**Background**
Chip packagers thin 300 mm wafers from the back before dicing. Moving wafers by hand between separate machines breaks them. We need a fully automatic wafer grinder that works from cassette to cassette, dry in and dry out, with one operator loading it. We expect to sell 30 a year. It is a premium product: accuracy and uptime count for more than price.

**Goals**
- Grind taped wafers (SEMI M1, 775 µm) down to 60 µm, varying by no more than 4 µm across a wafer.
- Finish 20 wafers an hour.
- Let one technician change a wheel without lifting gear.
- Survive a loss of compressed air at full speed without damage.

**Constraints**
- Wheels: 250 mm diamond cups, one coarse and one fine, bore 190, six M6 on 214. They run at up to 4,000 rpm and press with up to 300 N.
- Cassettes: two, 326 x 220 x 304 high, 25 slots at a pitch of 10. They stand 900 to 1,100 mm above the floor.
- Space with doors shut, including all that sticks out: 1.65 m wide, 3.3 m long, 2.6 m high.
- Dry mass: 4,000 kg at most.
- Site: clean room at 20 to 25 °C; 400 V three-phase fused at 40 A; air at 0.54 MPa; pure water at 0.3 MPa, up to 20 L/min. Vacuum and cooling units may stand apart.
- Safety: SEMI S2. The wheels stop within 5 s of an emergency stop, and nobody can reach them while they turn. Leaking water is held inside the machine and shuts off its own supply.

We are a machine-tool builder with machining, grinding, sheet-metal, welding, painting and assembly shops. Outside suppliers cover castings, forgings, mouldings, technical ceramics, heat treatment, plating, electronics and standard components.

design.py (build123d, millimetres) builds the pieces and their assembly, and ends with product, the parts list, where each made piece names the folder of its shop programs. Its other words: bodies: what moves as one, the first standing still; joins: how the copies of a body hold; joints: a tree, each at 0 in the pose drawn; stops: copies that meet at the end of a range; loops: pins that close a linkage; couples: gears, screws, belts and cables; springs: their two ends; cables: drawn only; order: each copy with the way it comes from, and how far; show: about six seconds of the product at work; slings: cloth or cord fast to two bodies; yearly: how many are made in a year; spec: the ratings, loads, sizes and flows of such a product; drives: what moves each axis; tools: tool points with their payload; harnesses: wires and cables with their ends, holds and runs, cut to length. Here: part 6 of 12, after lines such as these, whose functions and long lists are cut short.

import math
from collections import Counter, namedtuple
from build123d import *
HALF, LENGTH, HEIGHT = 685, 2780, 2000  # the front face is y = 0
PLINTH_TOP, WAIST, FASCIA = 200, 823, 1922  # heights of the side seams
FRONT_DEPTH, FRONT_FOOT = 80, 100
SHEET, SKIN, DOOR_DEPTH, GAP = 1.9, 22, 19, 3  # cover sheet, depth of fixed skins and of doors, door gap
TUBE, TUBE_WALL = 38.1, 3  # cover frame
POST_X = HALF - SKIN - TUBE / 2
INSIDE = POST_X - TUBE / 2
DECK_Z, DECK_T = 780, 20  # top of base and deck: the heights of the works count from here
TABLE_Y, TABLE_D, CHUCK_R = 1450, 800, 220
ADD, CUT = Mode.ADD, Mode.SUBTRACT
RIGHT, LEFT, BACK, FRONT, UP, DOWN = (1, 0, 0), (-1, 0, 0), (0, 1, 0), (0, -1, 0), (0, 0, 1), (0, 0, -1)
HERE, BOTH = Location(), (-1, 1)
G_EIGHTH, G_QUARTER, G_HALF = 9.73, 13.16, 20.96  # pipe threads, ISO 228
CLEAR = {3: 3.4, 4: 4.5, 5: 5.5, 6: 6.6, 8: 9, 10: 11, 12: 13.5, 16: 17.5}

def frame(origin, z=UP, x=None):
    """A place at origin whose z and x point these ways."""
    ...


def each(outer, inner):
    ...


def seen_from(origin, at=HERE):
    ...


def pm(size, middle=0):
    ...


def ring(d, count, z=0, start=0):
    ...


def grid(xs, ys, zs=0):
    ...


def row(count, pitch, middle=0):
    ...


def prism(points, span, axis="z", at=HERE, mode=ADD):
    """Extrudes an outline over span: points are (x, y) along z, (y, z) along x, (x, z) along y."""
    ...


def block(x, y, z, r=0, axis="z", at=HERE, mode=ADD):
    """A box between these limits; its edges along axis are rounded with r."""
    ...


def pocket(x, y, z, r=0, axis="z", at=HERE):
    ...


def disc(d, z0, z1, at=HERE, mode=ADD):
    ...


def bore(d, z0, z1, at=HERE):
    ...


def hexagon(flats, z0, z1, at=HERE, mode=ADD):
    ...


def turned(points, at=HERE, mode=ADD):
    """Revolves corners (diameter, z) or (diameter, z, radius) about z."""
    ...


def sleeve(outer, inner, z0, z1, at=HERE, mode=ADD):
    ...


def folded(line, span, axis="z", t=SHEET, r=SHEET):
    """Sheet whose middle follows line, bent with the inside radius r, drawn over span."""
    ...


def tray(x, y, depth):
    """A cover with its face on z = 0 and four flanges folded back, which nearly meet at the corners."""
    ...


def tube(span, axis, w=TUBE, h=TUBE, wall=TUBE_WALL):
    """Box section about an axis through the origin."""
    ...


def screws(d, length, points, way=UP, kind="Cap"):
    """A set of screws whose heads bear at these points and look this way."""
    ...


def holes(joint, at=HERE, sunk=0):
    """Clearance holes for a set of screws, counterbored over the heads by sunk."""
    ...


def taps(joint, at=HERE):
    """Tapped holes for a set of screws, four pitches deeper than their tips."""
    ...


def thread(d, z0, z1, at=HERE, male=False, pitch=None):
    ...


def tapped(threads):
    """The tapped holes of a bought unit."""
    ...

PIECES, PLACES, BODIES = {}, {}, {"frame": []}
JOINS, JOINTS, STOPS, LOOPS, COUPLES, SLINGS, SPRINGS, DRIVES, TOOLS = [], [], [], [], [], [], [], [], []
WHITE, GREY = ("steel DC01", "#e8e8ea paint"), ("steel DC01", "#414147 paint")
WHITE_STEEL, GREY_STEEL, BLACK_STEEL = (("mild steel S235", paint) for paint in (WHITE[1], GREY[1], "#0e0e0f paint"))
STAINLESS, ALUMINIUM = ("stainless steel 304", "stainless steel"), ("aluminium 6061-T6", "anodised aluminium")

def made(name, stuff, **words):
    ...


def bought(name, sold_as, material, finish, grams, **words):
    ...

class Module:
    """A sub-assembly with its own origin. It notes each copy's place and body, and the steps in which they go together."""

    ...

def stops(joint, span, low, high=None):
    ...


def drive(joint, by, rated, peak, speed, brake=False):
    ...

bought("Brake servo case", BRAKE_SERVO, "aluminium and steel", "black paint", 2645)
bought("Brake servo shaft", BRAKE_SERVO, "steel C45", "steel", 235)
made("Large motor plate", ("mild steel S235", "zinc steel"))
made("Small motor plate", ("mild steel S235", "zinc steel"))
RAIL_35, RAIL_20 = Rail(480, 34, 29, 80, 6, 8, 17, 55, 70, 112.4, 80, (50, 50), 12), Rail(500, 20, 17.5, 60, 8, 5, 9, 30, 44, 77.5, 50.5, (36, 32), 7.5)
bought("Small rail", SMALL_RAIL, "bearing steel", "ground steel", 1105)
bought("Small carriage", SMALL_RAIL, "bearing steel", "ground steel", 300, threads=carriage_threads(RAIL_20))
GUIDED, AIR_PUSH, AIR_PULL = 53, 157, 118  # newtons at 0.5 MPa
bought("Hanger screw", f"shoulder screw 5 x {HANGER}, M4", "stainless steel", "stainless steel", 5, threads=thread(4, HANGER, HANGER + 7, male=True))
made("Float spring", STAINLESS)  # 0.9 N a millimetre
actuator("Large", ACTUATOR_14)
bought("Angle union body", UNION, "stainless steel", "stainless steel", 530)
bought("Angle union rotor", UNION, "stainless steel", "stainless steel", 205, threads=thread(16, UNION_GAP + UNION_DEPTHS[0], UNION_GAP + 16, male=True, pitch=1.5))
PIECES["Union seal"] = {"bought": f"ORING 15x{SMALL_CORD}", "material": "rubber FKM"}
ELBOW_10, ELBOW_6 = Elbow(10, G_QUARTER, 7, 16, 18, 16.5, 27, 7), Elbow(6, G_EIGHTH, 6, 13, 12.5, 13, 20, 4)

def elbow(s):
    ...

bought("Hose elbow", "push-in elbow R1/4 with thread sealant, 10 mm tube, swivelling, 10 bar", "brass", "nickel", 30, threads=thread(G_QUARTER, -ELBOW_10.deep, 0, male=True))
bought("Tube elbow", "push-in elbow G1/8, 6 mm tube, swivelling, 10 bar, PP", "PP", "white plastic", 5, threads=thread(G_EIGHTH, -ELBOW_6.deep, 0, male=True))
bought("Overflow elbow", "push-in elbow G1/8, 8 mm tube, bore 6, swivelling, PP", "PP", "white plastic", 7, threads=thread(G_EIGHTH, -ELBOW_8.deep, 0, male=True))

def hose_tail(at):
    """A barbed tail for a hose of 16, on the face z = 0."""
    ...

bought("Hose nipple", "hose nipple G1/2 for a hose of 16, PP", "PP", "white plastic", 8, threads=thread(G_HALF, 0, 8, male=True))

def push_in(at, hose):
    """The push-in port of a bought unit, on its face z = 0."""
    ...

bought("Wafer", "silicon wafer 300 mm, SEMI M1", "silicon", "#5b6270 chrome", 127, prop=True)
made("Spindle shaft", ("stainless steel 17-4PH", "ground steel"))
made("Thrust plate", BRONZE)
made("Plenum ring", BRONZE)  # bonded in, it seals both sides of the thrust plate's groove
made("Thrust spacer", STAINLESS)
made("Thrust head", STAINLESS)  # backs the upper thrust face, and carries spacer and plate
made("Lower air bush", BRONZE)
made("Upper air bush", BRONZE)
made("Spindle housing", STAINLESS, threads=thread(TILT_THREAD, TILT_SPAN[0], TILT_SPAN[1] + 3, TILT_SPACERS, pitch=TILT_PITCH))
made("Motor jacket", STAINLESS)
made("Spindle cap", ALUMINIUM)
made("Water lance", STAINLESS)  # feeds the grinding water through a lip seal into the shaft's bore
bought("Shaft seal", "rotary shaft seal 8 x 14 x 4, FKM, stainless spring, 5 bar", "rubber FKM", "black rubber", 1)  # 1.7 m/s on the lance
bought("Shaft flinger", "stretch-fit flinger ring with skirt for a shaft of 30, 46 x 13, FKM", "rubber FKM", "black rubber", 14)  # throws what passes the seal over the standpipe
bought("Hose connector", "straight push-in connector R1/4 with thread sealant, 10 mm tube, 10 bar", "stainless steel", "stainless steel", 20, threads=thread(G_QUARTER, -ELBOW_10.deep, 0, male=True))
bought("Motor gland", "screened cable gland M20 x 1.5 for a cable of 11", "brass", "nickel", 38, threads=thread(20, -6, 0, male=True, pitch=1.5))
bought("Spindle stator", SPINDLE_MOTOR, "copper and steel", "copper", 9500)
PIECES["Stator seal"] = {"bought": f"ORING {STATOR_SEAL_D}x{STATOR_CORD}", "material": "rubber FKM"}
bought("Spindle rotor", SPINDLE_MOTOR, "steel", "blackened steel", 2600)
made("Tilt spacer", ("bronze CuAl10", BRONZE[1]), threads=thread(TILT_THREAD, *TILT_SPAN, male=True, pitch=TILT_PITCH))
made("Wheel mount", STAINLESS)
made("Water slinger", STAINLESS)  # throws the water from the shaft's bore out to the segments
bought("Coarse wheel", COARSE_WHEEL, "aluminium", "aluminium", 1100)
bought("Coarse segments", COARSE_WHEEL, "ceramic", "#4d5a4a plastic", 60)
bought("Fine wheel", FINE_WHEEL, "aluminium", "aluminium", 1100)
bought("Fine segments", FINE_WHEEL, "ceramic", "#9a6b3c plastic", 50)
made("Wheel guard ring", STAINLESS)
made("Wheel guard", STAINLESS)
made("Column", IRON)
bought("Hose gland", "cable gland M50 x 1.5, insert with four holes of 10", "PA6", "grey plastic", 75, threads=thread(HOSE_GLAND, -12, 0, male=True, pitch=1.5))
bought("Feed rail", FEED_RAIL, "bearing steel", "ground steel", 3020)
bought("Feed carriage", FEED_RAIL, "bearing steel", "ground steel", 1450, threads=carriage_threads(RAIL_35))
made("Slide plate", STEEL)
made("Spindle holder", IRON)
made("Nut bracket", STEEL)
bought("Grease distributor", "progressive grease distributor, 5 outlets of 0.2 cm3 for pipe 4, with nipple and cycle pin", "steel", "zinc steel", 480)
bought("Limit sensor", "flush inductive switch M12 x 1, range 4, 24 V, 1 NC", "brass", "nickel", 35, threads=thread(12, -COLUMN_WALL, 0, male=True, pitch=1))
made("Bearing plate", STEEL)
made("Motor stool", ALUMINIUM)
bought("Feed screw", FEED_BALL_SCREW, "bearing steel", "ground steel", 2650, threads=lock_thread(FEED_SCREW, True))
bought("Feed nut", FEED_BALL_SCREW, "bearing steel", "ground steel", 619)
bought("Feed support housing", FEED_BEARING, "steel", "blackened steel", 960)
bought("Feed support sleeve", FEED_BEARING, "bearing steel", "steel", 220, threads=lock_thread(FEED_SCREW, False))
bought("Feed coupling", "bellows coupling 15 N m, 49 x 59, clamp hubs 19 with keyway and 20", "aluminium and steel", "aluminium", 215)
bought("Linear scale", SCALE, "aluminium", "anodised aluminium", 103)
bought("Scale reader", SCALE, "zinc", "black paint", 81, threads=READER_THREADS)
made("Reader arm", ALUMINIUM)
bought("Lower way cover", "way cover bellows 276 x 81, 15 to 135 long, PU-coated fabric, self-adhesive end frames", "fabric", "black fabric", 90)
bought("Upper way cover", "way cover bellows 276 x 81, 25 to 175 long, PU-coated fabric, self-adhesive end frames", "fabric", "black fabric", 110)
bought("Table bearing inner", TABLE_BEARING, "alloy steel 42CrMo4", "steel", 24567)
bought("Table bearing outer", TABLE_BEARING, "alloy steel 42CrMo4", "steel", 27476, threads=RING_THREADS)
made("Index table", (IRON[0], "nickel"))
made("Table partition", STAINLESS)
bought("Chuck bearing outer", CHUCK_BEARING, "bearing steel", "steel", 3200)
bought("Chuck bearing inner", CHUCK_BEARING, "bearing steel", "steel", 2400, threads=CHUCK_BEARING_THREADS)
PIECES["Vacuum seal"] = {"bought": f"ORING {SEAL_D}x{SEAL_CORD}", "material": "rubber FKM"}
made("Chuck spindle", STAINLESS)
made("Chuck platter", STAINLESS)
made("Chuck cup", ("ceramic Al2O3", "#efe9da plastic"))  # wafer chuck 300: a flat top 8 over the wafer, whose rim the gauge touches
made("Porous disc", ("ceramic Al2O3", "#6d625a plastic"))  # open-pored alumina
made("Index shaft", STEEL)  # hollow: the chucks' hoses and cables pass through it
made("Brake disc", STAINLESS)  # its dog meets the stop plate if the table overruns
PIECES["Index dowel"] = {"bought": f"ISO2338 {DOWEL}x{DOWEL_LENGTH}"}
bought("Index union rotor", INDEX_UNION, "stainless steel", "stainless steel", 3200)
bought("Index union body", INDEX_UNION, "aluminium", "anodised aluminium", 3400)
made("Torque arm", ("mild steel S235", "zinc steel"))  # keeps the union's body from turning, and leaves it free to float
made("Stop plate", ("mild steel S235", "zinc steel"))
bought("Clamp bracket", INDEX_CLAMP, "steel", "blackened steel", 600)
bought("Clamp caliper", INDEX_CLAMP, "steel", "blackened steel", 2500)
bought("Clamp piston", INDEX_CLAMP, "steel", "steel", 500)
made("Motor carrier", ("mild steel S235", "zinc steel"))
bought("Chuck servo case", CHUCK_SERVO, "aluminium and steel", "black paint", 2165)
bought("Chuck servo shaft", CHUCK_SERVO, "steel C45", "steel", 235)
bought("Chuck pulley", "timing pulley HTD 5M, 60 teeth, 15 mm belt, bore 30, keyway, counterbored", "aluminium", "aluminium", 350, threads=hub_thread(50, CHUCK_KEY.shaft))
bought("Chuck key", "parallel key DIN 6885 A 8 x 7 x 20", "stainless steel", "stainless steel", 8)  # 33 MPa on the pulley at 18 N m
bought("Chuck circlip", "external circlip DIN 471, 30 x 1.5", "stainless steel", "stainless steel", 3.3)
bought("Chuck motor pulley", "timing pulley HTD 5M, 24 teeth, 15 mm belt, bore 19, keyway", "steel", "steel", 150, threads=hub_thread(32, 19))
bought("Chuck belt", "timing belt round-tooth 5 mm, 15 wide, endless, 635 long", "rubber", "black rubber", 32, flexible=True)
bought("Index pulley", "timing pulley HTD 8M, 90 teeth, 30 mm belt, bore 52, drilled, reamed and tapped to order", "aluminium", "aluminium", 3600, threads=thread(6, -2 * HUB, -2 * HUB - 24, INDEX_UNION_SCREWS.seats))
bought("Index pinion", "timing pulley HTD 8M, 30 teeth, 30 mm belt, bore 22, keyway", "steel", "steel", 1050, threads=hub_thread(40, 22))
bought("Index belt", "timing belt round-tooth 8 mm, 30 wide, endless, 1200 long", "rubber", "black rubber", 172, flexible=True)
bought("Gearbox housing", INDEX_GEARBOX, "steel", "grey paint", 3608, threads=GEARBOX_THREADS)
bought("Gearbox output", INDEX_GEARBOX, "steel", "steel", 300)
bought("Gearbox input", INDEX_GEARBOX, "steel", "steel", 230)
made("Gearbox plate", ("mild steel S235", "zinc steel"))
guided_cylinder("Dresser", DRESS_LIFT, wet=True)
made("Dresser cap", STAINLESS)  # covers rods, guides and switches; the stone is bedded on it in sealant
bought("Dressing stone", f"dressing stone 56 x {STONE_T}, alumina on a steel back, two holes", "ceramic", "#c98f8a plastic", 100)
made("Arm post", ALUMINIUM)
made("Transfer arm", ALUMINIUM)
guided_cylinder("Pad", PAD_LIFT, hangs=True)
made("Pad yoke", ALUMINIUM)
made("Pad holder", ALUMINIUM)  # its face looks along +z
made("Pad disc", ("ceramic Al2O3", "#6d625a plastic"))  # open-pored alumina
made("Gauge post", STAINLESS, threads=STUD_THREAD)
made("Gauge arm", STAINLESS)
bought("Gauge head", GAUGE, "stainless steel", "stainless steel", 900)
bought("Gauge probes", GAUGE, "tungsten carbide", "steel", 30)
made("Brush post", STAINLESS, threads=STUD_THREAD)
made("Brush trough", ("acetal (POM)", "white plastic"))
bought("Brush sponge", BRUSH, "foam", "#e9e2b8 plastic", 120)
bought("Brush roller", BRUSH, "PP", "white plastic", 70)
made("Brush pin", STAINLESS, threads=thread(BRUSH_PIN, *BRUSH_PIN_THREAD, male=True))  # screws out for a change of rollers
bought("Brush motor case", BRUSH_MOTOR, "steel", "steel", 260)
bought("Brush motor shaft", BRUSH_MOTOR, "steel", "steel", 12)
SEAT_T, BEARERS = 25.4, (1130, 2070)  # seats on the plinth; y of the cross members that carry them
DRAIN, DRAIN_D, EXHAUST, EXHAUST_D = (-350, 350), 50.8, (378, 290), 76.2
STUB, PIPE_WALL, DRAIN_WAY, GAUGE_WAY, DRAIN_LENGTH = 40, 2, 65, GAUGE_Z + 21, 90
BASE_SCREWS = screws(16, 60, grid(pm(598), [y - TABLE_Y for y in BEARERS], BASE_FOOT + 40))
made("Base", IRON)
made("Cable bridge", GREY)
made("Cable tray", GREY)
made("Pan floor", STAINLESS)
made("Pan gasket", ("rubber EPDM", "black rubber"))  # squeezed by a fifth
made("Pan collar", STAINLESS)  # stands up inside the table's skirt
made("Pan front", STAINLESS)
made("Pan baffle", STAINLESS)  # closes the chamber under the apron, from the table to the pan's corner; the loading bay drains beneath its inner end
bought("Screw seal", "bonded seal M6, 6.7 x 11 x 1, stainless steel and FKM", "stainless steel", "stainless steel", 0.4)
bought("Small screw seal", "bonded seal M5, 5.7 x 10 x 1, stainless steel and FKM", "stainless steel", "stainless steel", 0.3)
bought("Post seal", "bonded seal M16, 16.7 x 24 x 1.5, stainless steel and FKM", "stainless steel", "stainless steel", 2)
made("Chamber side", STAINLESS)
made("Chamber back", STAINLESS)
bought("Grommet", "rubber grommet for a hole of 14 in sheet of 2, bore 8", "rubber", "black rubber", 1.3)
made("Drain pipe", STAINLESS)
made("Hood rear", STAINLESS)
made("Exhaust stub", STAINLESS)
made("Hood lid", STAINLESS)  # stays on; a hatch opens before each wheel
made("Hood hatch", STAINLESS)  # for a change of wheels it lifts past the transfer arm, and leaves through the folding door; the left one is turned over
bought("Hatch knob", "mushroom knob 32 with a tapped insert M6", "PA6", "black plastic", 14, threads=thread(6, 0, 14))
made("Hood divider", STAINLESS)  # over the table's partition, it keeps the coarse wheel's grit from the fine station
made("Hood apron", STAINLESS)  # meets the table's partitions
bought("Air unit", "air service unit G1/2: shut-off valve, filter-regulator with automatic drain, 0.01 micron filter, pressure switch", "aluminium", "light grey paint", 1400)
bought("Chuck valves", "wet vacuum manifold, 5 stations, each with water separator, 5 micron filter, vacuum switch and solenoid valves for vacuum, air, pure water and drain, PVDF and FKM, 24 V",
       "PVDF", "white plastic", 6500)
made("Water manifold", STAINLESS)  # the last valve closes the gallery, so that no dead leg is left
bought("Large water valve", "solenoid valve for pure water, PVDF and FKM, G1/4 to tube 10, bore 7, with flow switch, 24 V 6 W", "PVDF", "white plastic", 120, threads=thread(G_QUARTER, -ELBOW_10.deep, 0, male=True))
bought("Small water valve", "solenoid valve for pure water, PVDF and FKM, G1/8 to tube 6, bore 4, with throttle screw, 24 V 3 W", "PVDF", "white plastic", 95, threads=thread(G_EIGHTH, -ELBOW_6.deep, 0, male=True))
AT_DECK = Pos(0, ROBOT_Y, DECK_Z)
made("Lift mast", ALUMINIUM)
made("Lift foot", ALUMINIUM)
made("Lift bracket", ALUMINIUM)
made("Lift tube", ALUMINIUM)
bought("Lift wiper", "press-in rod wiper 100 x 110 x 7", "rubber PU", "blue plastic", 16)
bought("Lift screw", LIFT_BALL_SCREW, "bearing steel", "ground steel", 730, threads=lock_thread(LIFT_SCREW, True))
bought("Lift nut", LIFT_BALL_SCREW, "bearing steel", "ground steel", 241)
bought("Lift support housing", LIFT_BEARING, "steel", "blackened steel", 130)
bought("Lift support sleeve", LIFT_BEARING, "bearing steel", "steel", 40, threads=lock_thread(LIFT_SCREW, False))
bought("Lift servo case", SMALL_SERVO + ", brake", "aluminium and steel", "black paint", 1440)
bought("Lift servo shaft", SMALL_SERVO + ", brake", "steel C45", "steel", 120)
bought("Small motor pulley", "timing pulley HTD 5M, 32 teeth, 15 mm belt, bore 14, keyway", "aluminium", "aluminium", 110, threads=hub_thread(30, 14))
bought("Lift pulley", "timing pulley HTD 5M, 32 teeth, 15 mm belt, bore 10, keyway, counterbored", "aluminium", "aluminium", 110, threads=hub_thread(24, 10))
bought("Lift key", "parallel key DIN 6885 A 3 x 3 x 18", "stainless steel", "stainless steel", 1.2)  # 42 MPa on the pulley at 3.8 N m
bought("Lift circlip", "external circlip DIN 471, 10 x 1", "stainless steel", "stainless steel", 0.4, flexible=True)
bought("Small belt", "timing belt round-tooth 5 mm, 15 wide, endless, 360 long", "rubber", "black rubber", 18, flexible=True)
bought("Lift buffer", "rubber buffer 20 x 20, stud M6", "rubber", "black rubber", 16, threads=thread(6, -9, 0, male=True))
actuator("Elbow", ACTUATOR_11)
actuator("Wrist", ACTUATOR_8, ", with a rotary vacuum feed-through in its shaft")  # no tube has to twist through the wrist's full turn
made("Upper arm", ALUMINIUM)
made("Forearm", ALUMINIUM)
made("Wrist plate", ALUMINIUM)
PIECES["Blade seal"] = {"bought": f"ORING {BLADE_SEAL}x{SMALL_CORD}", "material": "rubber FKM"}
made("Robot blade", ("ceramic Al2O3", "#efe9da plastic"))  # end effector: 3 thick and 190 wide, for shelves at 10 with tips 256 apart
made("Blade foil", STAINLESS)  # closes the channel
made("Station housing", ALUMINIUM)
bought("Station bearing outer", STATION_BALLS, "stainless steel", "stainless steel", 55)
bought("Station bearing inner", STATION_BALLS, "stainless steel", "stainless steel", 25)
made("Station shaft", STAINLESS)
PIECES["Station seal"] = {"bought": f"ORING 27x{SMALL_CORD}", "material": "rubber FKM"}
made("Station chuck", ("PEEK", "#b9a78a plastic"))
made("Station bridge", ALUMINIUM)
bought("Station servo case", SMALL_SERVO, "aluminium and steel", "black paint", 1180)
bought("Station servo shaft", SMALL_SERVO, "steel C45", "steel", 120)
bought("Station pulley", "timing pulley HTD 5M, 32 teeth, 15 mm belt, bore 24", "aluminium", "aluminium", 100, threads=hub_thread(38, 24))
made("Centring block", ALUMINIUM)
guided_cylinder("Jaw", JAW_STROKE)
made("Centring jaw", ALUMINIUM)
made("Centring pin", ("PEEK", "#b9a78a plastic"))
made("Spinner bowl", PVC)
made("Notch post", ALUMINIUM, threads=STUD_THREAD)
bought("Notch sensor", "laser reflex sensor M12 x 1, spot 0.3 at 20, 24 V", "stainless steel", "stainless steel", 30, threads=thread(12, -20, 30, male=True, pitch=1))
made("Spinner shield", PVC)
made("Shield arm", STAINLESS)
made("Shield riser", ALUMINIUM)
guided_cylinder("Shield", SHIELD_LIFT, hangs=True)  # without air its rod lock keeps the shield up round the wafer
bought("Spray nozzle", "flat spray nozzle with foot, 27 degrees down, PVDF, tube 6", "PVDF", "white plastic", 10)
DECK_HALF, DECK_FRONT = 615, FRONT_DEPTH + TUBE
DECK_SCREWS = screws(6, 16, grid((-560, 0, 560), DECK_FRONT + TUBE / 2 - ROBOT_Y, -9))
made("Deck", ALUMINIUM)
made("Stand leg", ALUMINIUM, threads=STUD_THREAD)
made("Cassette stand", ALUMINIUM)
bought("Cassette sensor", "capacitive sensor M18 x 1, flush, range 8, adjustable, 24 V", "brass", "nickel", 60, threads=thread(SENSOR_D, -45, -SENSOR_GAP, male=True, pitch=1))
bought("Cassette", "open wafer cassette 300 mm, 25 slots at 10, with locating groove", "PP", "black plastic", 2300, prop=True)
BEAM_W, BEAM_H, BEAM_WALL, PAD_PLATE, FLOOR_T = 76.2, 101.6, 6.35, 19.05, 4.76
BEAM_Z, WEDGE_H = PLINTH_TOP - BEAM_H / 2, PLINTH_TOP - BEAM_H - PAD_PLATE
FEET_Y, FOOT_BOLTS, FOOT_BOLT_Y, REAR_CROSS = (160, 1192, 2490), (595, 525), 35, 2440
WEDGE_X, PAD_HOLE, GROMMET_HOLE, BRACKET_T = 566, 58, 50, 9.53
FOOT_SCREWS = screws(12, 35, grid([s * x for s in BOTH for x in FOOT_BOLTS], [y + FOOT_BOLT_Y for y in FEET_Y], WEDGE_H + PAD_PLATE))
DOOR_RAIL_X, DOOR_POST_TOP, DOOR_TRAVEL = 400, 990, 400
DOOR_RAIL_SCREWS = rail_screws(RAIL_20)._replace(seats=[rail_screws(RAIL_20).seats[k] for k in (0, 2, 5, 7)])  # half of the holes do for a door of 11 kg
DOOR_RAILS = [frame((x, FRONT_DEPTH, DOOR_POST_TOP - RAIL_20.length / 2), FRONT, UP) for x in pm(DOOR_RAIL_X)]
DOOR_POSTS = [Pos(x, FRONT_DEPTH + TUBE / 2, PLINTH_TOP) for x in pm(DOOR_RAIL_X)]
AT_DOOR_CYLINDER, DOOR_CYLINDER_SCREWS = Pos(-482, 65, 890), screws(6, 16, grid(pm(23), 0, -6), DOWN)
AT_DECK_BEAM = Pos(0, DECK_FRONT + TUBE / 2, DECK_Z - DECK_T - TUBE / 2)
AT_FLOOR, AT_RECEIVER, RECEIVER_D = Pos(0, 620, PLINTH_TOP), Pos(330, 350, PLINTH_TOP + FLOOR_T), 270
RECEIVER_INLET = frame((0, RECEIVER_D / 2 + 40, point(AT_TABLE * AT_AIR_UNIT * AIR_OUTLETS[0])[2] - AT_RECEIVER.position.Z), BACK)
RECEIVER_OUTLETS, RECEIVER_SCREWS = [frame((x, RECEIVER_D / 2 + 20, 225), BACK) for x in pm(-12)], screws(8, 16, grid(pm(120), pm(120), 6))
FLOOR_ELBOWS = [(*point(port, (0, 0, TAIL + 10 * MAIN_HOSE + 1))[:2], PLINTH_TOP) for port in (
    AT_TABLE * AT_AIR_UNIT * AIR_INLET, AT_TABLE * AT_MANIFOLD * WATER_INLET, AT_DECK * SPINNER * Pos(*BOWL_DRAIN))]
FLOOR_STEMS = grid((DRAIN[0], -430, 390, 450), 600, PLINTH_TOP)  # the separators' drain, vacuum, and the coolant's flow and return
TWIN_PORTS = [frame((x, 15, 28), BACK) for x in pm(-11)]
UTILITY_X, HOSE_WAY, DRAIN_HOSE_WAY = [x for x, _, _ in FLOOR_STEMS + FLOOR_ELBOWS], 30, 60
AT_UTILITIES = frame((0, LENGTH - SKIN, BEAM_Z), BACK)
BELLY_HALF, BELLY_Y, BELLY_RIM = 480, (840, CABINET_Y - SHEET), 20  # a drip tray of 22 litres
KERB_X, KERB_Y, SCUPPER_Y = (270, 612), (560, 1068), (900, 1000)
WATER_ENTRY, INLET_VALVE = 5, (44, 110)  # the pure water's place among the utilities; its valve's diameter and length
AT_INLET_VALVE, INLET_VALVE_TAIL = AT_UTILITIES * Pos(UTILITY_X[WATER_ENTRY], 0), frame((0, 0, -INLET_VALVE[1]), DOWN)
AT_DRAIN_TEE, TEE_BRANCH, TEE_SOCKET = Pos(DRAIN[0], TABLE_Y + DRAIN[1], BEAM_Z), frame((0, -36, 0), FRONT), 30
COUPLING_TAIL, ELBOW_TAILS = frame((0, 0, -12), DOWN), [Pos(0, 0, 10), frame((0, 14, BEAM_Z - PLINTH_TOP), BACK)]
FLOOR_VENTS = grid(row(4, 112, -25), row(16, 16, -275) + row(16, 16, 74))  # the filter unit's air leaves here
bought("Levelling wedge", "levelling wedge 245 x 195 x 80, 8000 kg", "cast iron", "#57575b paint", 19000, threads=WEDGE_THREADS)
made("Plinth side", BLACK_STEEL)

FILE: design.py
made("Plinth cap", BLACK_STEEL)
def make_plinth_cap():
    with BuildPart() as p:
        block(pm(BEAM_W / 2), pm(BEAM_H / 2), (-FLOOR_T, 0), 1.5 * BEAM_WALL)
    return p.part


made("Plinth cross member", BLACK_STEEL)
def make_plinth_cross_member():
    with BuildPart() as p:
        tube(pm(POST_X - BEAM_W / 2), "x", BEAM_W, BEAM_H, BEAM_WALL)
        bore(DRAIN_HOSE_WAY, -50, 50, frame((UTILITY_X[0], 0, 0), FRONT))
        bore(HOSE_WAY, -50, 50, [frame((x, 0, 0), FRONT) for x in UTILITY_X[1:]])
    return p.part


made("Utility plate", BLACK_STEEL)  # the plinth is open below it, so that a hand reaches the hose clips
def make_utility_plate():
    with BuildPart() as p:
        block(pm(POST_X - BEAM_W / 2), pm(BEAM_H / 2), (-BRACKET_T, 0), 5)
        bore(DRAIN_D + 0.1, -BRACKET_T, 0, (UTILITY_X[0], 0))
        bore(G_HALF, -BRACKET_T, 0, grid(UTILITY_X[1:], 0))  # G1/2
    return p.part


bought("Utility coupling", "bulkhead hose coupling G1/2, bore 12", "stainless steel", "stainless steel", 110, threads=thread(G_HALF, -12, 0, male=True))
def make_utility_coupling():
    with BuildPart() as p:
        disc(G_HALF, -12, 24)
        hexagon(27, 0, 9)
        bore(12, -12, 24)
        hose_tail(COUPLING_TAIL)
    return p.part


bought("Water inlet valve", "coaxial solenoid valve G1/2 for pure water, bore 12, shut without current, with flow meter, bulkhead stem and hose tail, 24 V 12 W", "stainless steel", "stainless steel", 850,
       threads=thread(G_HALF, -BRACKET_T, 24, male=True))
def make_water_inlet_valve():
    d, long = INLET_VALVE
    with BuildPart() as p:
        disc(G_HALF, -BRACKET_T, 24)
        hexagon(27, -22, -BRACKET_T)
        turned([(0, -long), (d, -long, 3), (d, -22, 3), (0, -22)])
        bore(12, -long, 24)
        hose_tail(INLET_VALVE_TAIL)
    return p.part


def floor_bend(top, tails):
    low = BEAM_Z - PLINTH_TOP
    with BuildPart() as p:
        block(pm(12), (-12, 14), pm(12, low), 3, "y")
        disc(G_HALF, low, top)
        hexagon(27, -9, 0)
        bore(12, low - 7, top)
        bore(11, -14, 0, ELBOW_TAILS[1])
        hose_tail(tails)
    return p.part


bought("Floor stem", "bulkhead elbow G1/2 with a tail for a hose of 16", "stainless steel", "stainless steel", 235, threads=thread(G_HALF, 0, 14, male=True))
def make_floor_stem():
    return floor_bend(14, ELBOW_TAILS[1])


bought("Twin outlet", "swivelling push-in distributor, G1/2 socket to two tubes of 10, 10 bar", "brass", "nickel", 190, threads=thread(G_HALF, FLOOR_T, 17))
def make_twin_outlet():
    with BuildPart() as p:
        hexagon(27, FLOOR_T, 17)
        block(pm(22), pm(15), (17, 39), 4)
        bore(G_HALF, FLOOR_T, 17)
        bore(18, 17, 33)
        push_in(TWIN_PORTS, 10)
        bore(7, -17, 0, TWIN_PORTS)
    return p.part


bought("Floor elbow", "bulkhead elbow G1/2 with two tails for a hose of 16", "stainless steel", "stainless steel", 260, threads=thread(G_HALF, 0, 10, male=True))
def make_floor_elbow():
    return floor_bend(10, ELBOW_TAILS)


bought("Drain tee", "push-fit drain bend 50.8 with a heel inlet for a hose of 16, lip seals and clip, PP", "PP", "grey plastic", 85)
def make_drain_tee():
    along = frame((0, 0, 0), BACK)
    with BuildPart() as p:
        turned([(0, -36), (DRAIN_D + 9, -36, 4), (DRAIN_D + 9, 58), (DRAIN_D + 14, 58), (DRAIN_D + 14, 70), (0, 70)], along)
        turned([(0, 0), (DRAIN_D + 7, 0), (DRAIN_D + 7, 40), (DRAIN_D + 12, 40), (DRAIN_D + 12, 50), (0, 50)])  # beads over the seals
        for at, start in ((along, -32), (HERE, 0)):
            bore(DRAIN_D - 2 * PIPE_WALL - (start == 0), start, 70, at)
            bore(DRAIN_D, TEE_SOCKET, 70, at)
        bore(12, -5, 0, TEE_BRANCH)
        hose_tail(TEE_BRANCH)
    return p.part


made("Foot pad", BLACK_STEEL)  # those on the left are turned over
def make_foot_pad():
    with BuildPart() as p:
        block((-240, 86), pm(110), (0, PAD_PLATE), 3)
        bore(CLEAR[FOOT_SCREWS.d], 0, PAD_PLATE, grid([x - FOOT_BOLTS[0] for x in FOOT_BOLTS], PAD_HOLE))
    return p.part


made("Base seat", BLACK_STEEL)  # milled level after welding
def make_base_seat():
    with BuildPart() as p:
        block((-110, 22), pm(50), (0, SEAT_T), 5)
        bore(BASE_SCREWS.d, 0, SEAT_T)
    return p.part


made("Service floor", BLACK_STEEL)
def make_service_floor():
    with BuildPart() as p:
        block(pm(INSIDE - 5), pm(455), (0, FLOOR_T), 5)
        holes(FOOT_SCREWS, seen_from(AT_FLOOR), PLINTH_TOP)
        pocket(pm(BELLY_HALF), (BELLY_Y[0] - SHEET, BELLY_Y[1]), (0, FLOOR_T), at=(0, -AT_FLOOR.position.Y))  # the tray is welded in tight
        taps(RECEIVER_SCREWS, seen_from(AT_FLOOR, AT_RECEIVER))
        bore(G_HALF, 0, FLOOR_T, seen_from(AT_FLOOR, FLOOR_STEMS + FLOOR_ELBOWS))  # G1/2
        slots(100, 8, FLOOR_VENTS, deep=-FLOOR_T)
    return p.part


made("Belly plate", BLACK_STEEL)  # closes the plinth under the index drive, and holds what drips from pan, unions and water valves
def make_belly_plate():
    side = BELLY_HALF - SHEET / 2
    with BuildPart() as p:
        folded([(-side, BELLY_RIM), (-side, SHEET / 2), (side, SHEET / 2), (side, BELLY_RIM)], BELLY_Y, "y")
        bore(DRAIN_D + 0.1, 0, SHEET, (DRAIN[0], TABLE_Y + DRAIN[1]))
        pocket(pm(BELLY_HALF), SCUPPER_Y, (FLOOR_T, BELLY_RIM))
    return p.part


made("Floor kerb", BLACK_STEEL)  # welded tight; the left one is turned over
def make_floor_kerb():
    (inner, outer), (front, back), lap = KERB_X, KERB_Y, BELLY_HALF + SHEET / 2
    with BuildPart() as p:
        folded([(inner, BELLY_Y[0] - SHEET), (inner, front), (outer, front), (outer, back), (lap, back), (lap, back + 25)], pm((BELLY_RIM - FLOOR_T) / 2))
    return p.part


made("Belly plate end", BLACK_STEEL)  # welded tight

def make_belly_plate_end():
    with BuildPart() as p:
        block(pm(BELLY_HALF), pm(SHEET / 2), (0, BELLY_RIM), 2, "y")
    return p.part


bought("Hose grommet", "rubber membrane grommet for a hole of 50 in sheet of 2, bore 40", "rubber", "black rubber", 8)
def make_hose_grommet():
    hole, lip = GROMMET_HOLE, 40
    with BuildPart() as p:
        turned([(hole - 6, -3), (hole - 1, -3), (hole + 2, 0), (hole, 0), (hole, SHEET), (hole + 6, SHEET), (hole + 6, SHEET + 2, 1), (lip, SHEET + 2), (lip, SHEET + 1), (hole - 6, SHEET + 1)])
    return p.part


made("Deck leg", BLACK_STEEL)
def make_deck_leg():
    with BuildPart() as p:
        tube((0, DECK_Z - DECK_T - TUBE - PLINTH_TOP), "z")
    return p.part


made("Deck beam", BLACK_STEEL)
def make_deck_beam():
    with BuildPart() as p:
        tube(pm(DECK_HALF - 5), "x")
        taps(DECK_SCREWS, seen_from(AT_DECK_BEAM, AT_DECK))
    return p.part


made("Door guide post", BLACK_STEEL)
def make_door_guide_post():
    with BuildPart() as p:
        tube((0, DOOR_POST_TOP - PLINTH_TOP), "z")
        taps(DOOR_RAIL_SCREWS, seen_from(DOOR_POSTS[0], DOOR_RAILS[0]))
    return p.part


made("Door cylinder bracket", BLACK_STEEL)
def make_door_cylinder_bracket():
    post = -DOOR_RAIL_X - TUBE / 2 - AT_DOOR_CYLINDER.position.X
    with BuildPart() as p:
        prism([(-34, -13, 3), (34, -13, 3), (34, 20, 3), (post, 20), (post, 48), (-34, 48, 3)], (0, BRACKET_T))
        pocket(pm(6), (-20, 6), (0, 10), 6)
        taps(DOOR_CYLINDER_SCREWS)
    return p.part


# If the air fails, it floats both spindles for 40 s; their inverters brake them in 3.
bought("Air receiver", "upright air receiver 20 L, 11 bar, with inlet check valve, safety valve and drain cock", "stainless steel", "stainless steel", 12500)
def make_air_receiver():
    with BuildPart() as p:
        block(pm(135), pm(135), (0, 6), 12)
        sleeve(200, 194, 6, 70)
        turned([(0, 50), (RECEIVER_D, 50, 60), (RECEIVER_D, 440, 60), (0, 440)])
        turned([(0, 53), (RECEIVER_D - 6, 53, 57), (RECEIVER_D - 6, 437, 57), (0, 437)], mode=CUT)
        hexagon(22, -41, 0, RECEIVER_INLET)  # check valve
        block(pm(24), pm(12), (-22.5, 0), 4, at=RECEIVER_OUTLETS[0] * Pos(-12, 0))
        hexagon(19, 440, 485)  # safety valve
        hexagon(17, 22, 50)  # drain cock
        pocket((80, 110), pm(35), (6, 44))
        push_in([RECEIVER_INLET, *RECEIVER_OUTLETS], 10)
        bore(7, -50, 0, [RECEIVER_INLET, *RECEIVER_OUTLETS])
        holes(RECEIVER_SCREWS)
    return p.part


bought("Leak sensor", "optical leak sensor on a self-adhesive foot, 24 V", "PVC", "white plastic", 25)
def make_leak_sensor():
    with BuildPart() as p:
        turned([(0, 0), (36, 0), (36, 2), (28, 2), (28, 14, 3), (0, 14)])
        pocket((6, 18), pm(2), (0, 1), at=[Rot(0, 0, a) for a in range(0, 360, 90)])  # the water creeps in here
    return p.part


def build_plinth():
    m = Module("plinth")
    crosses = m.put("Plinth cross member", grid(0, FRONT_DEPTH + BEAM_W / 2, BEAM_Z))
    sides = m.put("Plinth side", grid(pm(POST_X), 0, BEAM_Z), weld=crosses)
    crosses += m.put("Plinth cross member", grid(0, (520, *BEARERS, REAR_CROSS), BEAM_Z), weld=sides)
    for s, side in zip(BOTH, sides):
        outward = Rot(0, 0, 90 - 90 * s)
        m.put("Plinth cap", frame((s * POST_X, LENGTH, BEAM_Z), BACK), BACK, weld=side)
        pad = HERE if s > 0 else Pos(0, 0, PAD_PLATE) * Rot(0, 180, 0)
        m.put("Foot pad", [Pos(s * FOOT_BOLTS[0], y + FOOT_BOLT_Y - PAD_HOLE, WEDGE_H) * pad for y in FEET_Y], DOWN, weld=side)
        m.put("Panel pin", each([side_face(s, y) for y in PANELS_Y], PANEL_PINS), weld=side)
        for y, cross in zip(BEARERS, crosses[2:]):
            m.put("Base seat", Pos(s * 598, y, PLINTH_TOP) * outward, weld=cross)
    plate = m.put("Utility plate", AT_UTILITIES, BACK, weld=sides)
    m.put("Drain pipe", AT_UTILITIES * Pos(UTILITY_X[0], 0, 24), BACK, weld=plate)
    floor = m.put("Service floor", AT_FLOOR, weld=crosses[1])
    belly = m.put("Belly plate", (0, 0, PLINTH_TOP), weld=[*crosses[2:4], floor])
    end = m.put("Belly plate end", (0, BELLY_Y[0] - SHEET / 2, PLINTH_TOP), weld=[belly, floor])
    m.put("Belly plate end", (0, BELLY_Y[1] + SHEET / 2, PLINTH_TOP), weld=belly)
    m.put("Floor kerb", each((0, 0, PLINTH_TOP + (BELLY_RIM + FLOOR_T) / 2), [HERE, Rot(0, 180, 0)]), weld=[floor, belly, end])
    stub = m.put("Drain pipe", AT_DRAIN_TEE * Pos(0, 0, TEE_SOCKET + DRAIN_LENGTH), weld=belly)
    legs = m.put("Deck leg", grid(pm(585), AT_DECK_BEAM.position.Y, PLINTH_TOP), weld=crosses[0])
    beam = m.put("Deck beam", AT_DECK_BEAM, weld=legs)
    posts = m.put("Door guide post", DOOR_POSTS, FRONT, weld=[crosses[0], beam])
    m.put("Door cylinder bracket", AT_DOOR_CYLINDER, LEFT, weld=posts[0])
    m.put("Utility coupling", each(AT_UTILITIES, grid(UTILITY_X[1:WATER_ENTRY] + UTILITY_X[WATER_ENTRY + 1:], 0)), BACK)
    m.put("Water inlet valve", AT_INLET_VALVE, [(0, -40, 0), (0, 0, -150)])
    m.put("Floor elbow", FLOOR_ELBOWS, DOWN)
    m.put("Floor stem", FLOOR_STEMS, DOWN)
    m.put("Twin outlet", FLOOR_STEMS)
    m.put("Drain tee", AT_DRAIN_TEE, DOWN, clamp=stub)
    return m


# ============================================================ load door
# The front's pieces are drawn as seen from outside: x to the right, y up, z out of the face.
AT_FRONT = frame((0, 0, 0), FRONT)
OPENING_HALF, OPENING, JAMB, LOAD_DOOR_T = 472, (990, 1394), 30, 9.53
PANE_HALF, PANE, PANE_T, RETAINER_T, STRIP_T = 410, (1038, 1350), 3, 4.76, 3.04
AT_LOAD_DOOR = AT_FRONT * Pos(0, 0, RAIL_20.top - FRONT_DEPTH)  # its back face
DOOR_CARRIAGES = each(DOOR_RAILS, (205, 0))
DOOR_CARRIAGE_SCREWS = screws(5, 16, grid(pm(18), pm(16), RAIL_20.top + LOAD_DOOR_T))
PANE_SCREWS = screws(4, 20, grid(row(5, 158), pm(177, sum(PANE) / 2), LOAD_DOOR_T) + grid(pm(431), row(3, 148, sum(PANE) / 2), LOAD_DOOR_T), kind="Button")
ROD_END = DOOR_TRAVEL + 45
LUG_SCREWS = screws(5, 35, grid(pm(8), 13, ROD_END + 16), BACK)


made("Load door", ("aluminium 5052-H32", "#c4c5c6 paint"))
def make_load_door():
    with BuildPart() as p:
        block(pm(500), (OPENING[0] - 75, OPENING[1] + 21), (0, LOAD_DOOR_T), 5)
        pocket(pm(PANE_HALF), PANE, (0, LOAD_DOOR_T), 6)
        holes(PANE_SCREWS)
        holes(DOOR_CARRIAGE_SCREWS, seen_from(AT_LOAD_DOOR, DOOR_CARRIAGES))
        taps(LUG_SCREWS, seen_from(AT_LOAD_DOOR, AT_DOOR_CYLINDER))
    return p.part


made("Load door pane", ("acrylic", "#2a0e06 clear"))
def make_load_door_pane():
    with BuildPart() as p:
        block(pm(PANE_HALF + 33), (PANE[0] - 33, PANE[1] + 33), (-PANE_T, 0), 5)
        holes(PANE_SCREWS)
    return p.part


made("Load pane retainer", STAINLESS)
def make_load_pane_retainer():
    with BuildPart() as p:
        block(pm(PANE_HALF + 33), (PANE[0] - 33, PANE[1] + 33), (-PANE_T - RETAINER_T, -PANE_T), 5)
        pocket(pm(PANE_HALF + 6), (PANE[0] - 6, PANE[1] + 6), (-10, 0), 6)
        taps(PANE_SCREWS)
    return p.part


DOOR_CYLINDER = f"round air cylinder 20 x {DOOR_TRAVEL}, front flange, two safety switches for the shut end"
DOOR_PORT, DOOR_SWITCHES = frame((-13.5, 0, -DOOR_TRAVEL - 55), LEFT), frame((-20, 0, -44), LEFT)
bought("Door cylinder", DOOR_CYLINDER, "stainless steel", "stainless steel", 390, threads=thread(G_EIGHTH, 0, -9, DOOR_PORT))
def make_door_cylinder():
    with BuildPart() as p:
        disc(22, -DOOR_TRAVEL - 70, 0)
        disc(27, -30, 0, grid(0, 0, (0, -DOOR_TRAVEL - 40)))
        block(pm(30), pm(13.5), (-6, 0), 4)
        block(pm(7), pm(12), (-12, 0), at=DOOR_SWITCHES)
        bore(20, -DOOR_TRAVEL - 40, -30)
        bore(8.1, -30, 0)
        bore(5, -DOOR_TRAVEL - 59, -30)
        bore(4, -13.5, 0, DOOR_PORT)
        tapped(PIECES["Door cylinder"]["threads"])
        holes(DOOR_CYLINDER_SCREWS)
        sockets("Door cylinder")
    return p.part


bought("Door check valve", "piloted check valve G1/8, 6 mm tube, 10 bar", "brass", "nickel", 40, threads=thread(G_EIGHTH, -6, 0, male=True))  # keeps the door up without air
def make_door_check_valve():
    with BuildPart() as p:
        add(elbow(ELBOW_6))
        turned([(0, 18), (12, 18), (12, 30), (9, 30), (9, 38), (4, 38), (4, 24), (0, 24)])  # pilot piston and its port
    return p.part


bought("Door piston", DOOR_CYLINDER, "stainless steel", "chrome", 210, threads=thread(8, ROD_END - 14, ROD_END, male=True))
def make_door_piston():
    with BuildPart() as p:
        disc(19.9, -40, -30)
        disc(8, -30, ROD_END)
        hexagon(13, ROD_END - 19, ROD_END - 14)  # lock nut
    return p.part


made("Door lug", ALUMINIUM)
def make_door_lug():
    with BuildPart() as p:
        block(pm(16), (-15, 13), (ROD_END - 14, ROD_END + 26))
        bore(8, ROD_END - 14, ROD_END + 5)
        holes(LUG_SCREWS)
    return p.part


def fit_load_door(machine):
    name = "load door"
    machine.put("Small rail", DOOR_RAILS, FRONT)
    machine.screw(DOOR_RAIL_SCREWS, DOOR_RAILS)
    machine.put("Small carriage", DOOR_CARRIAGES, body=name)
    pair = machine.unit(AT_DOOR_CYLINDER, [("Door cylinder", None), ("Door piston", name)], FRONT)
    machine.screw(DOOR_CYLINDER_SCREWS, AT_DOOR_CYLINDER)
    machine.put("Door check valve", AT_DOOR_CYLINDER * DOOR_PORT, LEFT, 10)
    machine.put("Door lug", AT_DOOR_CYLINDER, body=name)
    m = Module("load door leaf", AT_LOAD_DOOR, name)
    m.put("Load door")
    m.put("Load door pane", way=DOWN)
    m.put("Load pane retainer", way=DOWN)
    m.screw(PANE_SCREWS)
    machine.take(m, FRONT)
    machine.screw(DOOR_CARRIAGE_SCREWS, DOOR_CARRIAGES, name)
    machine.screw(LUG_SCREWS, AT_DOOR_CYLINDER, name, then=[(0, 200, 0), (-300, 0, 0)])
    machine.joint(name, "slide", AT_DOOR_CYLINDER * frame((0, 0, 0), DOWN), (0, DOOR_TRAVEL))
    stops(name, (0, DOOR_TRAVEL), pair)
    drive(name, pair, AIR_PUSH, AIR_PUSH, 200)  # it shuts with 60 N, and sinks by its own 100 N


# ============================================================ panel fittings: the panel's face is z = 0
PANEL_HOLE, PANEL_THREAD = 22.3, thread(22, -14, 0, male=True, pitch=1.5)
STOP_TRAVEL, BUTTON_TRAVEL, GUARD_FLOOR = 5, 3, 2
PULL, PULL_CUT, PULL_PROUD = (110, 58), (94, 42), 9


bought("Panel nut", "panel nut M22 x 1.5", "PA6", "grey plastic", 4, threads=thread(22, -SHEET - 6, -SHEET, pitch=1.5))
def make_panel_nut():
    with BuildPart() as p:
        hexagon(27, -SHEET - 6, -SHEET)
        bore(22, -10, 0)
    return p.part


def button_barrel(travel):
    disc(22, -20, 4)
    block(pm(9), pm(5), (-47, -20))  # contacts
    bore(12.2, -4, 4)
    bore(16.2, -8 - travel, -4)


PLUNGER = [(12, -4), (16, -4), (16, -8), (0, -8)]
BUTTON, STOP_BUTTON = "square lit push button 25 for a 22 mm hole, momentary, 1 NO, LED 24 V", "emergency stop mushroom 40 for a guard ring, latching, 2 NC, 24 V"
bought("Button body", BUTTON, "PA6", "black plastic", 25, threads=PANEL_THREAD)
def make_button_body():
    with BuildPart() as p:
        block(pm(12.5), pm(12.5), (0, 9), 3)
        pocket(pm(10.1), pm(10.1), (4, 9), 2)
        button_barrel(BUTTON_TRAVEL)
        sockets("Button body")
    return p.part


for colour, shade in (("Green", "#22b85c"), ("Yellow", "#e6b41e"), ("White", "#e4e6e8")):
    bought(f"{colour} button", BUTTON, "PC", f"{shade} plastic", 4)
def make_button_cap():
    with BuildPart() as p:
        turned([(0, 8), (12, 8), *PLUNGER])
        block(pm(10), pm(10), (7.5, 11.5), 2)
    return p.part


make_green_button = make_yellow_button = make_white_button = make_button_cap
bought("Stop button body", STOP_BUTTON, "PA6", "#a81810 plastic", 42, threads=PANEL_THREAD)
def make_stop_button_body():
    with BuildPart() as p:
        sleeve(29.5, 20.2, GUARD_FLOOR, 12)
        button_barrel(STOP_TRAVEL)
        sockets("Stop button body")
    return p.part


bought("Stop button head", STOP_BUTTON, "PA6", "#c81e1e plastic", 14)
def make_stop_button_head():
    with BuildPart() as p:
        turned([(0, 41), (40, 41, 7), (40, 26, 1), (26, 24), (26, 18), (12, 18), *PLUNGER])
    return p.part


bought("Stop guard", "guard ring 90 for a 22 mm emergency stop, SEMI S2", "PA6", "#eda912 plastic", 45)
def make_stop_guard():
    with BuildPart() as p:
        turned([(PANEL_HOLE, 0), (84, 0, 4), (90, 20), (90, 41), (84, 41), (84, 20), (78, GUARD_FLOOR, 2), (PANEL_HOLE, GUARD_FLOOR)])
        prism([(-26, 47), (-15, 16, 6), (15, 16, 6), (26, 47)], pm(50), "x", mode=CUT)
    return p.part


def fit_button(m, name, at, body, cap, travel, way=UP):
    pair = m.unit(at, [(body, None), (cap, name)], way)
    m.put("Panel nut", at, tuple(-Vector(way)), 50)
    m.joint(name, "slide", at * frame((0, 0, 0), DOWN), (0, travel), holds_by=pair)
    stops(name, (0, travel), pair)


def fit_stop(m, name, at, way=UP):
    m.put("Stop guard", at, way)
    fit_button(m, name, at, "Stop button body", "Stop button head", STOP_TRAVEL, way)


def barbs(half, width):
    """Catches behind the panel, on the two sides at y = -half and half."""
    prism([(half - 1, -SHEET), (half + 0.7, -SHEET), (half - 1, -SHEET - 8)], pm(width / 2), "x", [HERE, Rot(0, 0, 180)])


bought("Flush pull", "snap-in flush pull 110 x 58, chrome plated", "ABS", "chrome", 38)
def make_flush_pull():
    with BuildPart() as p:
        block(pm(PULL[0] / 2), pm(PULL[1] / 2), (0, PULL_PROUD), 4)
        chamfer(p.edges().group_by(Axis.Z)[-1], 2)
        block(pm(PULL_CUT[0] / 2 - 0.2), pm(PULL_CUT[1] / 2 - 0.2), (-15, 0), 3)
        barbs(PULL_CUT[1] / 2 - 0.2, 30)
        pocket(pm(38), pm(15), (-13, PULL_PROUD), 4)
    return p.part


GLASS_LAP, GLASS_ROOM, GLASS_Z = 5, 1.5, (2, 5)  # a screen's glass is bonded behind its bezel
SCREEN_BAY = (pm(75), (-40, 115), 22)  # the recess in a screen's back, whose sockets look down


def screen(name, size, body, depth, view):
    with BuildPart() as p:
        block(pm(size[0] / 2), pm(size[1] / 2), (0, 6), 8)
        block(pm(body[0] / 2 - 0.5), pm(body[1] / 2 - 0.5), (-depth, 0), 3)
        pocket(*[pm(side / 2) for side in view], (GLASS_Z[1], 6))
        pocket(*[pm(side / 2 + GLASS_LAP + GLASS_ROOM) for side in view], (GLASS_Z[0] - 1, GLASS_Z[1]))
        pocket(*SCREEN_BAY[:2], (-depth, SCREEN_BAY[2] - depth))
        sockets(name)
    return p.part


def screen_glass(view):
    with BuildPart() as p:
        block(*[pm(side / 2 + GLASS_LAP) for side in view], GLASS_Z)
    return p.part

def screen_clamp(body):
    with BuildPart() as p:
        block(pm(body[0] / 2 + 7), pm(body[1] / 2 + 7), (-SHEET - 8, -SHEET), 3)
        pocket(pm(body[0] / 2 - 0.5), pm(body[1] / 2 - 0.5), (-20, 0), 3)
    return p.part


def fit_screen(m, name, at):
    case, glass = m.unit(at, [(name, None), (f"{name} screen", None)])
    JOINS.append([glass, case, "glue"])
    m.put(f"{name} clamp", at, DOWN, 120, clamp=case)


def lock_barrel(depth):
    """A threaded barrel for a plug that turns a quarter, between two faces."""
    disc(22, -depth, 0)
    bore(12.1, -depth, 20)
    prism([(-9.7, 0), (9.7, 0), (9.7, 9.7, 9.7), (-9.7, 9.7, 9.7)], (-19.05, -1.95))


def lock_plug(depth, top):
    disc(12, -depth - 0.2, top)
    prism([(0, 0), (9.5, 0), (9.5, 9.5, 9.5), (0, 9.5)], (-19, -2))
    block(pm(4), pm(4), (-depth - 2.2, -depth))


def lock_cam(depth):
    with BuildPart() as p:
        block((-10, 56), pm(9), (-depth - 2.2, -depth - 0.2), 6)
        pocket(pm(4), pm(4), (-depth - 3, 0))
    return p.part


def fit_lock(m, name, at, kind, plug):
    """Fits a lock; its cam goes on once the door hangs."""
    pair = m.unit(at, [(f"{kind} body", None), (plug, name)])
    m.put("Panel nut", at, DOWN)
    m.joint(name, "hinge", at, (0, 90), holds_by=pair)


# ============================================================ front cover
BOSS, BOSS_D, BOSS_THREAD = FRONT_DEPTH - SHEET, 19.05, 18
BOSS_POINTS = grid(pm(POST_X), (300, 1850), -SHEET)
FRONT_SCREWS = screws(6, 16, [(x, y, -FRONT_DEPTH - TUBE_WALL) for x, y, _ in BOSS_POINTS], DOWN)
JAMB_SCREWS = [screws(4, 10, grid(s * (OPENING_HALF - SHEET), (220, 880), -19), (-s, 0, 0), "Button") for s in BOTH]
CONSOLE, CONSOLE_R, AT_CONSOLE = (522, 354, 100), 12, Pos(-387, 1590)
MONITOR, MONITOR_CUT, MONITOR_VIEW = (406, 318), (386, 298), (348, 254)
CONSOLE_SCREWS = screws(4, 10, grid(pm(238), pm(140), -SHEET), DOWN, "Button")
AT_METER, METER, METER_CUT = Pos(-494, 1889), (96, 86), (88, 78)
LEFT_ROW, RIGHT_ROW, STOP_Z = -541, 527, 1230
BUTTONS = {"start button": ("Green", LEFT_ROW, 1117), "reset button": ("Yellow", LEFT_ROW, 1022),
           **{name: (colour, RIGHT_ROW, STOP_Z - 62.5 * k) for k, (name, colour) in enumerate((("lamp button", "White"), ("door button", "Green"), ("cassette A button", "Yellow"), ("cassette B button", "Yellow")))}}
AT_TOWER, TOWER_D, TOWER_BASE, TOWER_STEP = frame((-494, HEIGHT, -45), BACK), 50, 125, 53
AT_CRADLE, AT_GLAND = Pos(552, 865), Pos(552, 725)
CRADLE_SCREWS = screws(4, 10, grid(0, 42, 4), kind="Button")


made("Front cover", WHITE)
def make_front_cover():
    with BuildPart() as p:
        tray(pm(HALF), (FRONT_FOOT, HEIGHT), FRONT_DEPTH)
        pocket(pm(OPENING_HALF), (0, OPENING[1]), (-FRONT_DEPTH, 0))
        pocket(pm(METER_CUT[0] / 2), pm(METER_CUT[1] / 2), (-SHEET, 0), at=AT_METER)
        bore(PANEL_HOLE, -SHEET, 0, [AT_TOWER, AT_GLAND, (LEFT_ROW, STOP_Z), *[b[1:] for b in BUTTONS.values()]])
        bore(GROMMET_HOLE, -SHEET, 0, AT_CONSOLE)  # monitor cables
        holes(CONSOLE_SCREWS, AT_CONSOLE)
        taps(CRADLE_SCREWS, AT_CRADLE)
    return p.part


made("Window jamb", WHITE)
def make_window_jamb():
    with BuildPart() as p:
        block(pm(SHEET / 2), (FRONT_FOOT + 2 * SHEET, OPENING[1]), (-JAMB, -SHEET))
        taps(JAMB_SCREWS[1], (-OPENING_HALF - SHEET / 2, 0))
    return p.part


made("Window lintel", WHITE)
def make_window_lintel():
    with BuildPart() as p:
        block(pm(OPENING_HALF + SHEET), (0, SHEET), (-JAMB, -SHEET))
    return p.part


made("Front panel", WHITE)
def make_front_panel():
    with BuildPart() as p:
        tray(pm(OPENING_HALF), (FRONT_FOOT, OPENING[0]), JAMB)
        for joint in JAMB_SCREWS:
            holes(joint)
    return p.part


made("Weld boss", WHITE_STEEL)
def make_weld_boss():
    with BuildPart() as p:
        disc(BOSS_D, -BOSS, 0)
        bore(6, -BOSS, BOSS_THREAD - BOSS)
    return p.part


made("Console face", WHITE)
def make_console_face():
    with BuildPart() as p:
        block(pm(CONSOLE[0] / 2), pm(CONSOLE[1] / 2), (-SHEET, 0), CONSOLE_R)
        pocket(pm(MONITOR_CUT[0] / 2), pm(MONITOR_CUT[1] / 2), (-SHEET, 0))
    return p.part


made("Console band", WHITE)  # one of two halves
def make_console_band():
    x, y = (CONSOLE[0] - SHEET) / 2, (CONSOLE[1] - SHEET) / 2
    with BuildPart() as p:
        folded([(0.1, -y), (x, -y), (x, y), (0.1, y)], (0, CONSOLE[2] - SHEET), r=CONSOLE_R - SHEET)
    return p.part


made("Console back", WHITE)
def make_console_back():
    with BuildPart() as p:
        block(pm(CONSOLE[0] / 2 - SHEET), pm(CONSOLE[1] / 2 - SHEET), (0, SHEET), CONSOLE_R - SHEET)
        pocket(pm(215), pm(160), (0, SHEET), 3)
        taps(CONSOLE_SCREWS)
    return p.part


TOUCH_MONITOR = "panel-mount touch monitor 17 inch, cut-out 386 x 298, 24 V 25 W"
bought("Monitor", TOUCH_MONITOR, "aluminium", "black plastic", 3800)
def make_monitor():
    return screen("Monitor", MONITOR, MONITOR_CUT, 52, MONITOR_VIEW)


bought("Monitor screen", TOUCH_MONITOR, "glass", "#858583 plastic", 710)
def make_monitor_screen():
    return screen_glass(MONITOR_VIEW)


bought("Monitor clamp", "panel clamp frame for a cut-out 386 x 298", "steel", "zinc steel", 275)
def make_monitor_clamp():
    return screen_clamp(MONITOR_CUT)


bought("Pressure meter", "snap-in digital differential pressure meter 96 x 86, 0 to 250 Pa, 24 V", "ABS", "black plastic", 240)
def make_pressure_meter():
    with BuildPart() as p:
        block(pm(METER[0] / 2), pm(METER[1] / 2), (0, 5), 3)
        block(pm(METER_CUT[0] / 2 - 0.2), pm(METER_CUT[1] / 2 - 0.2), (-60, 0))
        barbs(METER_CUT[1] / 2 - 0.2, 20)
        pocket(pm(38), pm(31), (4.4, 5), 2)
        sockets("Pressure meter")
    return p.part


TOWER = "light tower 50 mm, 3 segments, buzzer, LED 24 V"
bought("Tower base", TOWER, "ABS", "#ddd8d0 plastic", 160, threads=PANEL_THREAD)
def make_tower_base():
    with BuildPart() as p:
        turned([(0, -14), (22, -14), (22, 0), (40, 0), (40, 8), (30, 12), (30, 34), (36, 38), (36, 58), (28, 62), (28, 68), (42, 74), (TOWER_D, 92), (TOWER_D, TOWER_BASE), (10, TOWER_BASE), (10, 0), (0, 0)])
        sockets("Tower base")
    return p.part


bought("Tower lens", TOWER, "PC", "#a4a7b0 plastic", 45)
bought("Tower amber lens", TOWER, "PC", "#f7a860 plastic", 45)
def make_tower_lens():
    with BuildPart() as p:
        turned([(0, 0), (TOWER_D - 3, 0), (TOWER_D - 3, 3), (TOWER_D, 3), (TOWER_D, TOWER_STEP, 1), (0, TOWER_STEP)])
        bore(3, 6, TOWER_STEP - 4, ring(TOWER_D + 2, 16))
    return p.part


make_tower_amber_lens = make_tower_lens
SCANNER = "hand-held barcode scanner, USB 5 V"
bought("Scanner cradle", "wall cradle with catches for a hand-held scanner", "ABS", "#1d1d1f plastic", 45)
def make_scanner_cradle():
    with BuildPart() as p:
        block(pm(33), (-40, 52), (0, 4), 3)
        prism([(-38, 2), (-52, 20, 6), (-52, 42, 3), (-22, 52), (-22, 2)], pm(33), "x")
        pocket(pm(30.2), (-46, 0), (15.8, 42.2), 8, "y")
        prism([(30.2, -31), (29.4, -31), (30.2, -25)], pm(4, 29), at=[HERE, frame((0, 0, 58), DOWN, LEFT)])  # catches
        holes(CRADLE_SCREWS)
    return p.part


bought("Scanner", SCANNER, "ABS", "#29292b plastic", 150)
def make_scanner():
    with BuildPart() as p:
        for up, out, wide, thick in ((-22, 29, 60, 26), (-5, 32, 62, 32), (18, 40, 60, 36), (36, 48, 48, 30), (44, 51, 26, 18)):  # head
            with BuildSketch(Plane.XZ.offset(-up)):
                with Locations((0, out)):
                    RectangleRounded(wide, thick, 8)
        loft()
        block(pm(30), (-46, -22), (16, 42), 8, "y")  # nose
        pocket(pm(1), (-31.1, -24), pm(5, 29), at=grid(pm(30.2), 0))
        for out, up, wide, high in ((44, 7, 19, 22), (80, 3, 18, 21), (125, -4, 16, 17), (150, -10, 17, 19), (164, -19, 19, 26), (176, -19, 16, 22), (182, -14, 8, 11)):  # grip
            with BuildSketch(Plane.XY.offset(out)):
                with Locations((0, up)):
                    Ellipse(wide, high)
        loft()
    return p.part


bought("Cord gland", "cable gland M22 x 1.5, cord 4 to 7", "PA6", "#303032 plastic", 14, threads=PANEL_THREAD)
def make_cord_gland():
    with BuildPart() as p:
        hexagon(28, 0, 6)
        turned([(0, -14), (22, -14), (22, 0), (26, 0), (26, 24, 7), (0, 24)])
        bore(5, -14, 24)
    return p.part


def build_console():
    box = Module("console", AT_FRONT * AT_CONSOLE)
    face = Pos(0, 0, CONSOLE[2])
    plate = box.put("Console face", face)
    bands = [box.put("Console band", Rot(0, 0, a), DOWN, weld=plate) for a in (0, 180)]
    box.put("Console back", way=DOWN, weld=bands)
    fit_screen(box, "Monitor", face)
    return box
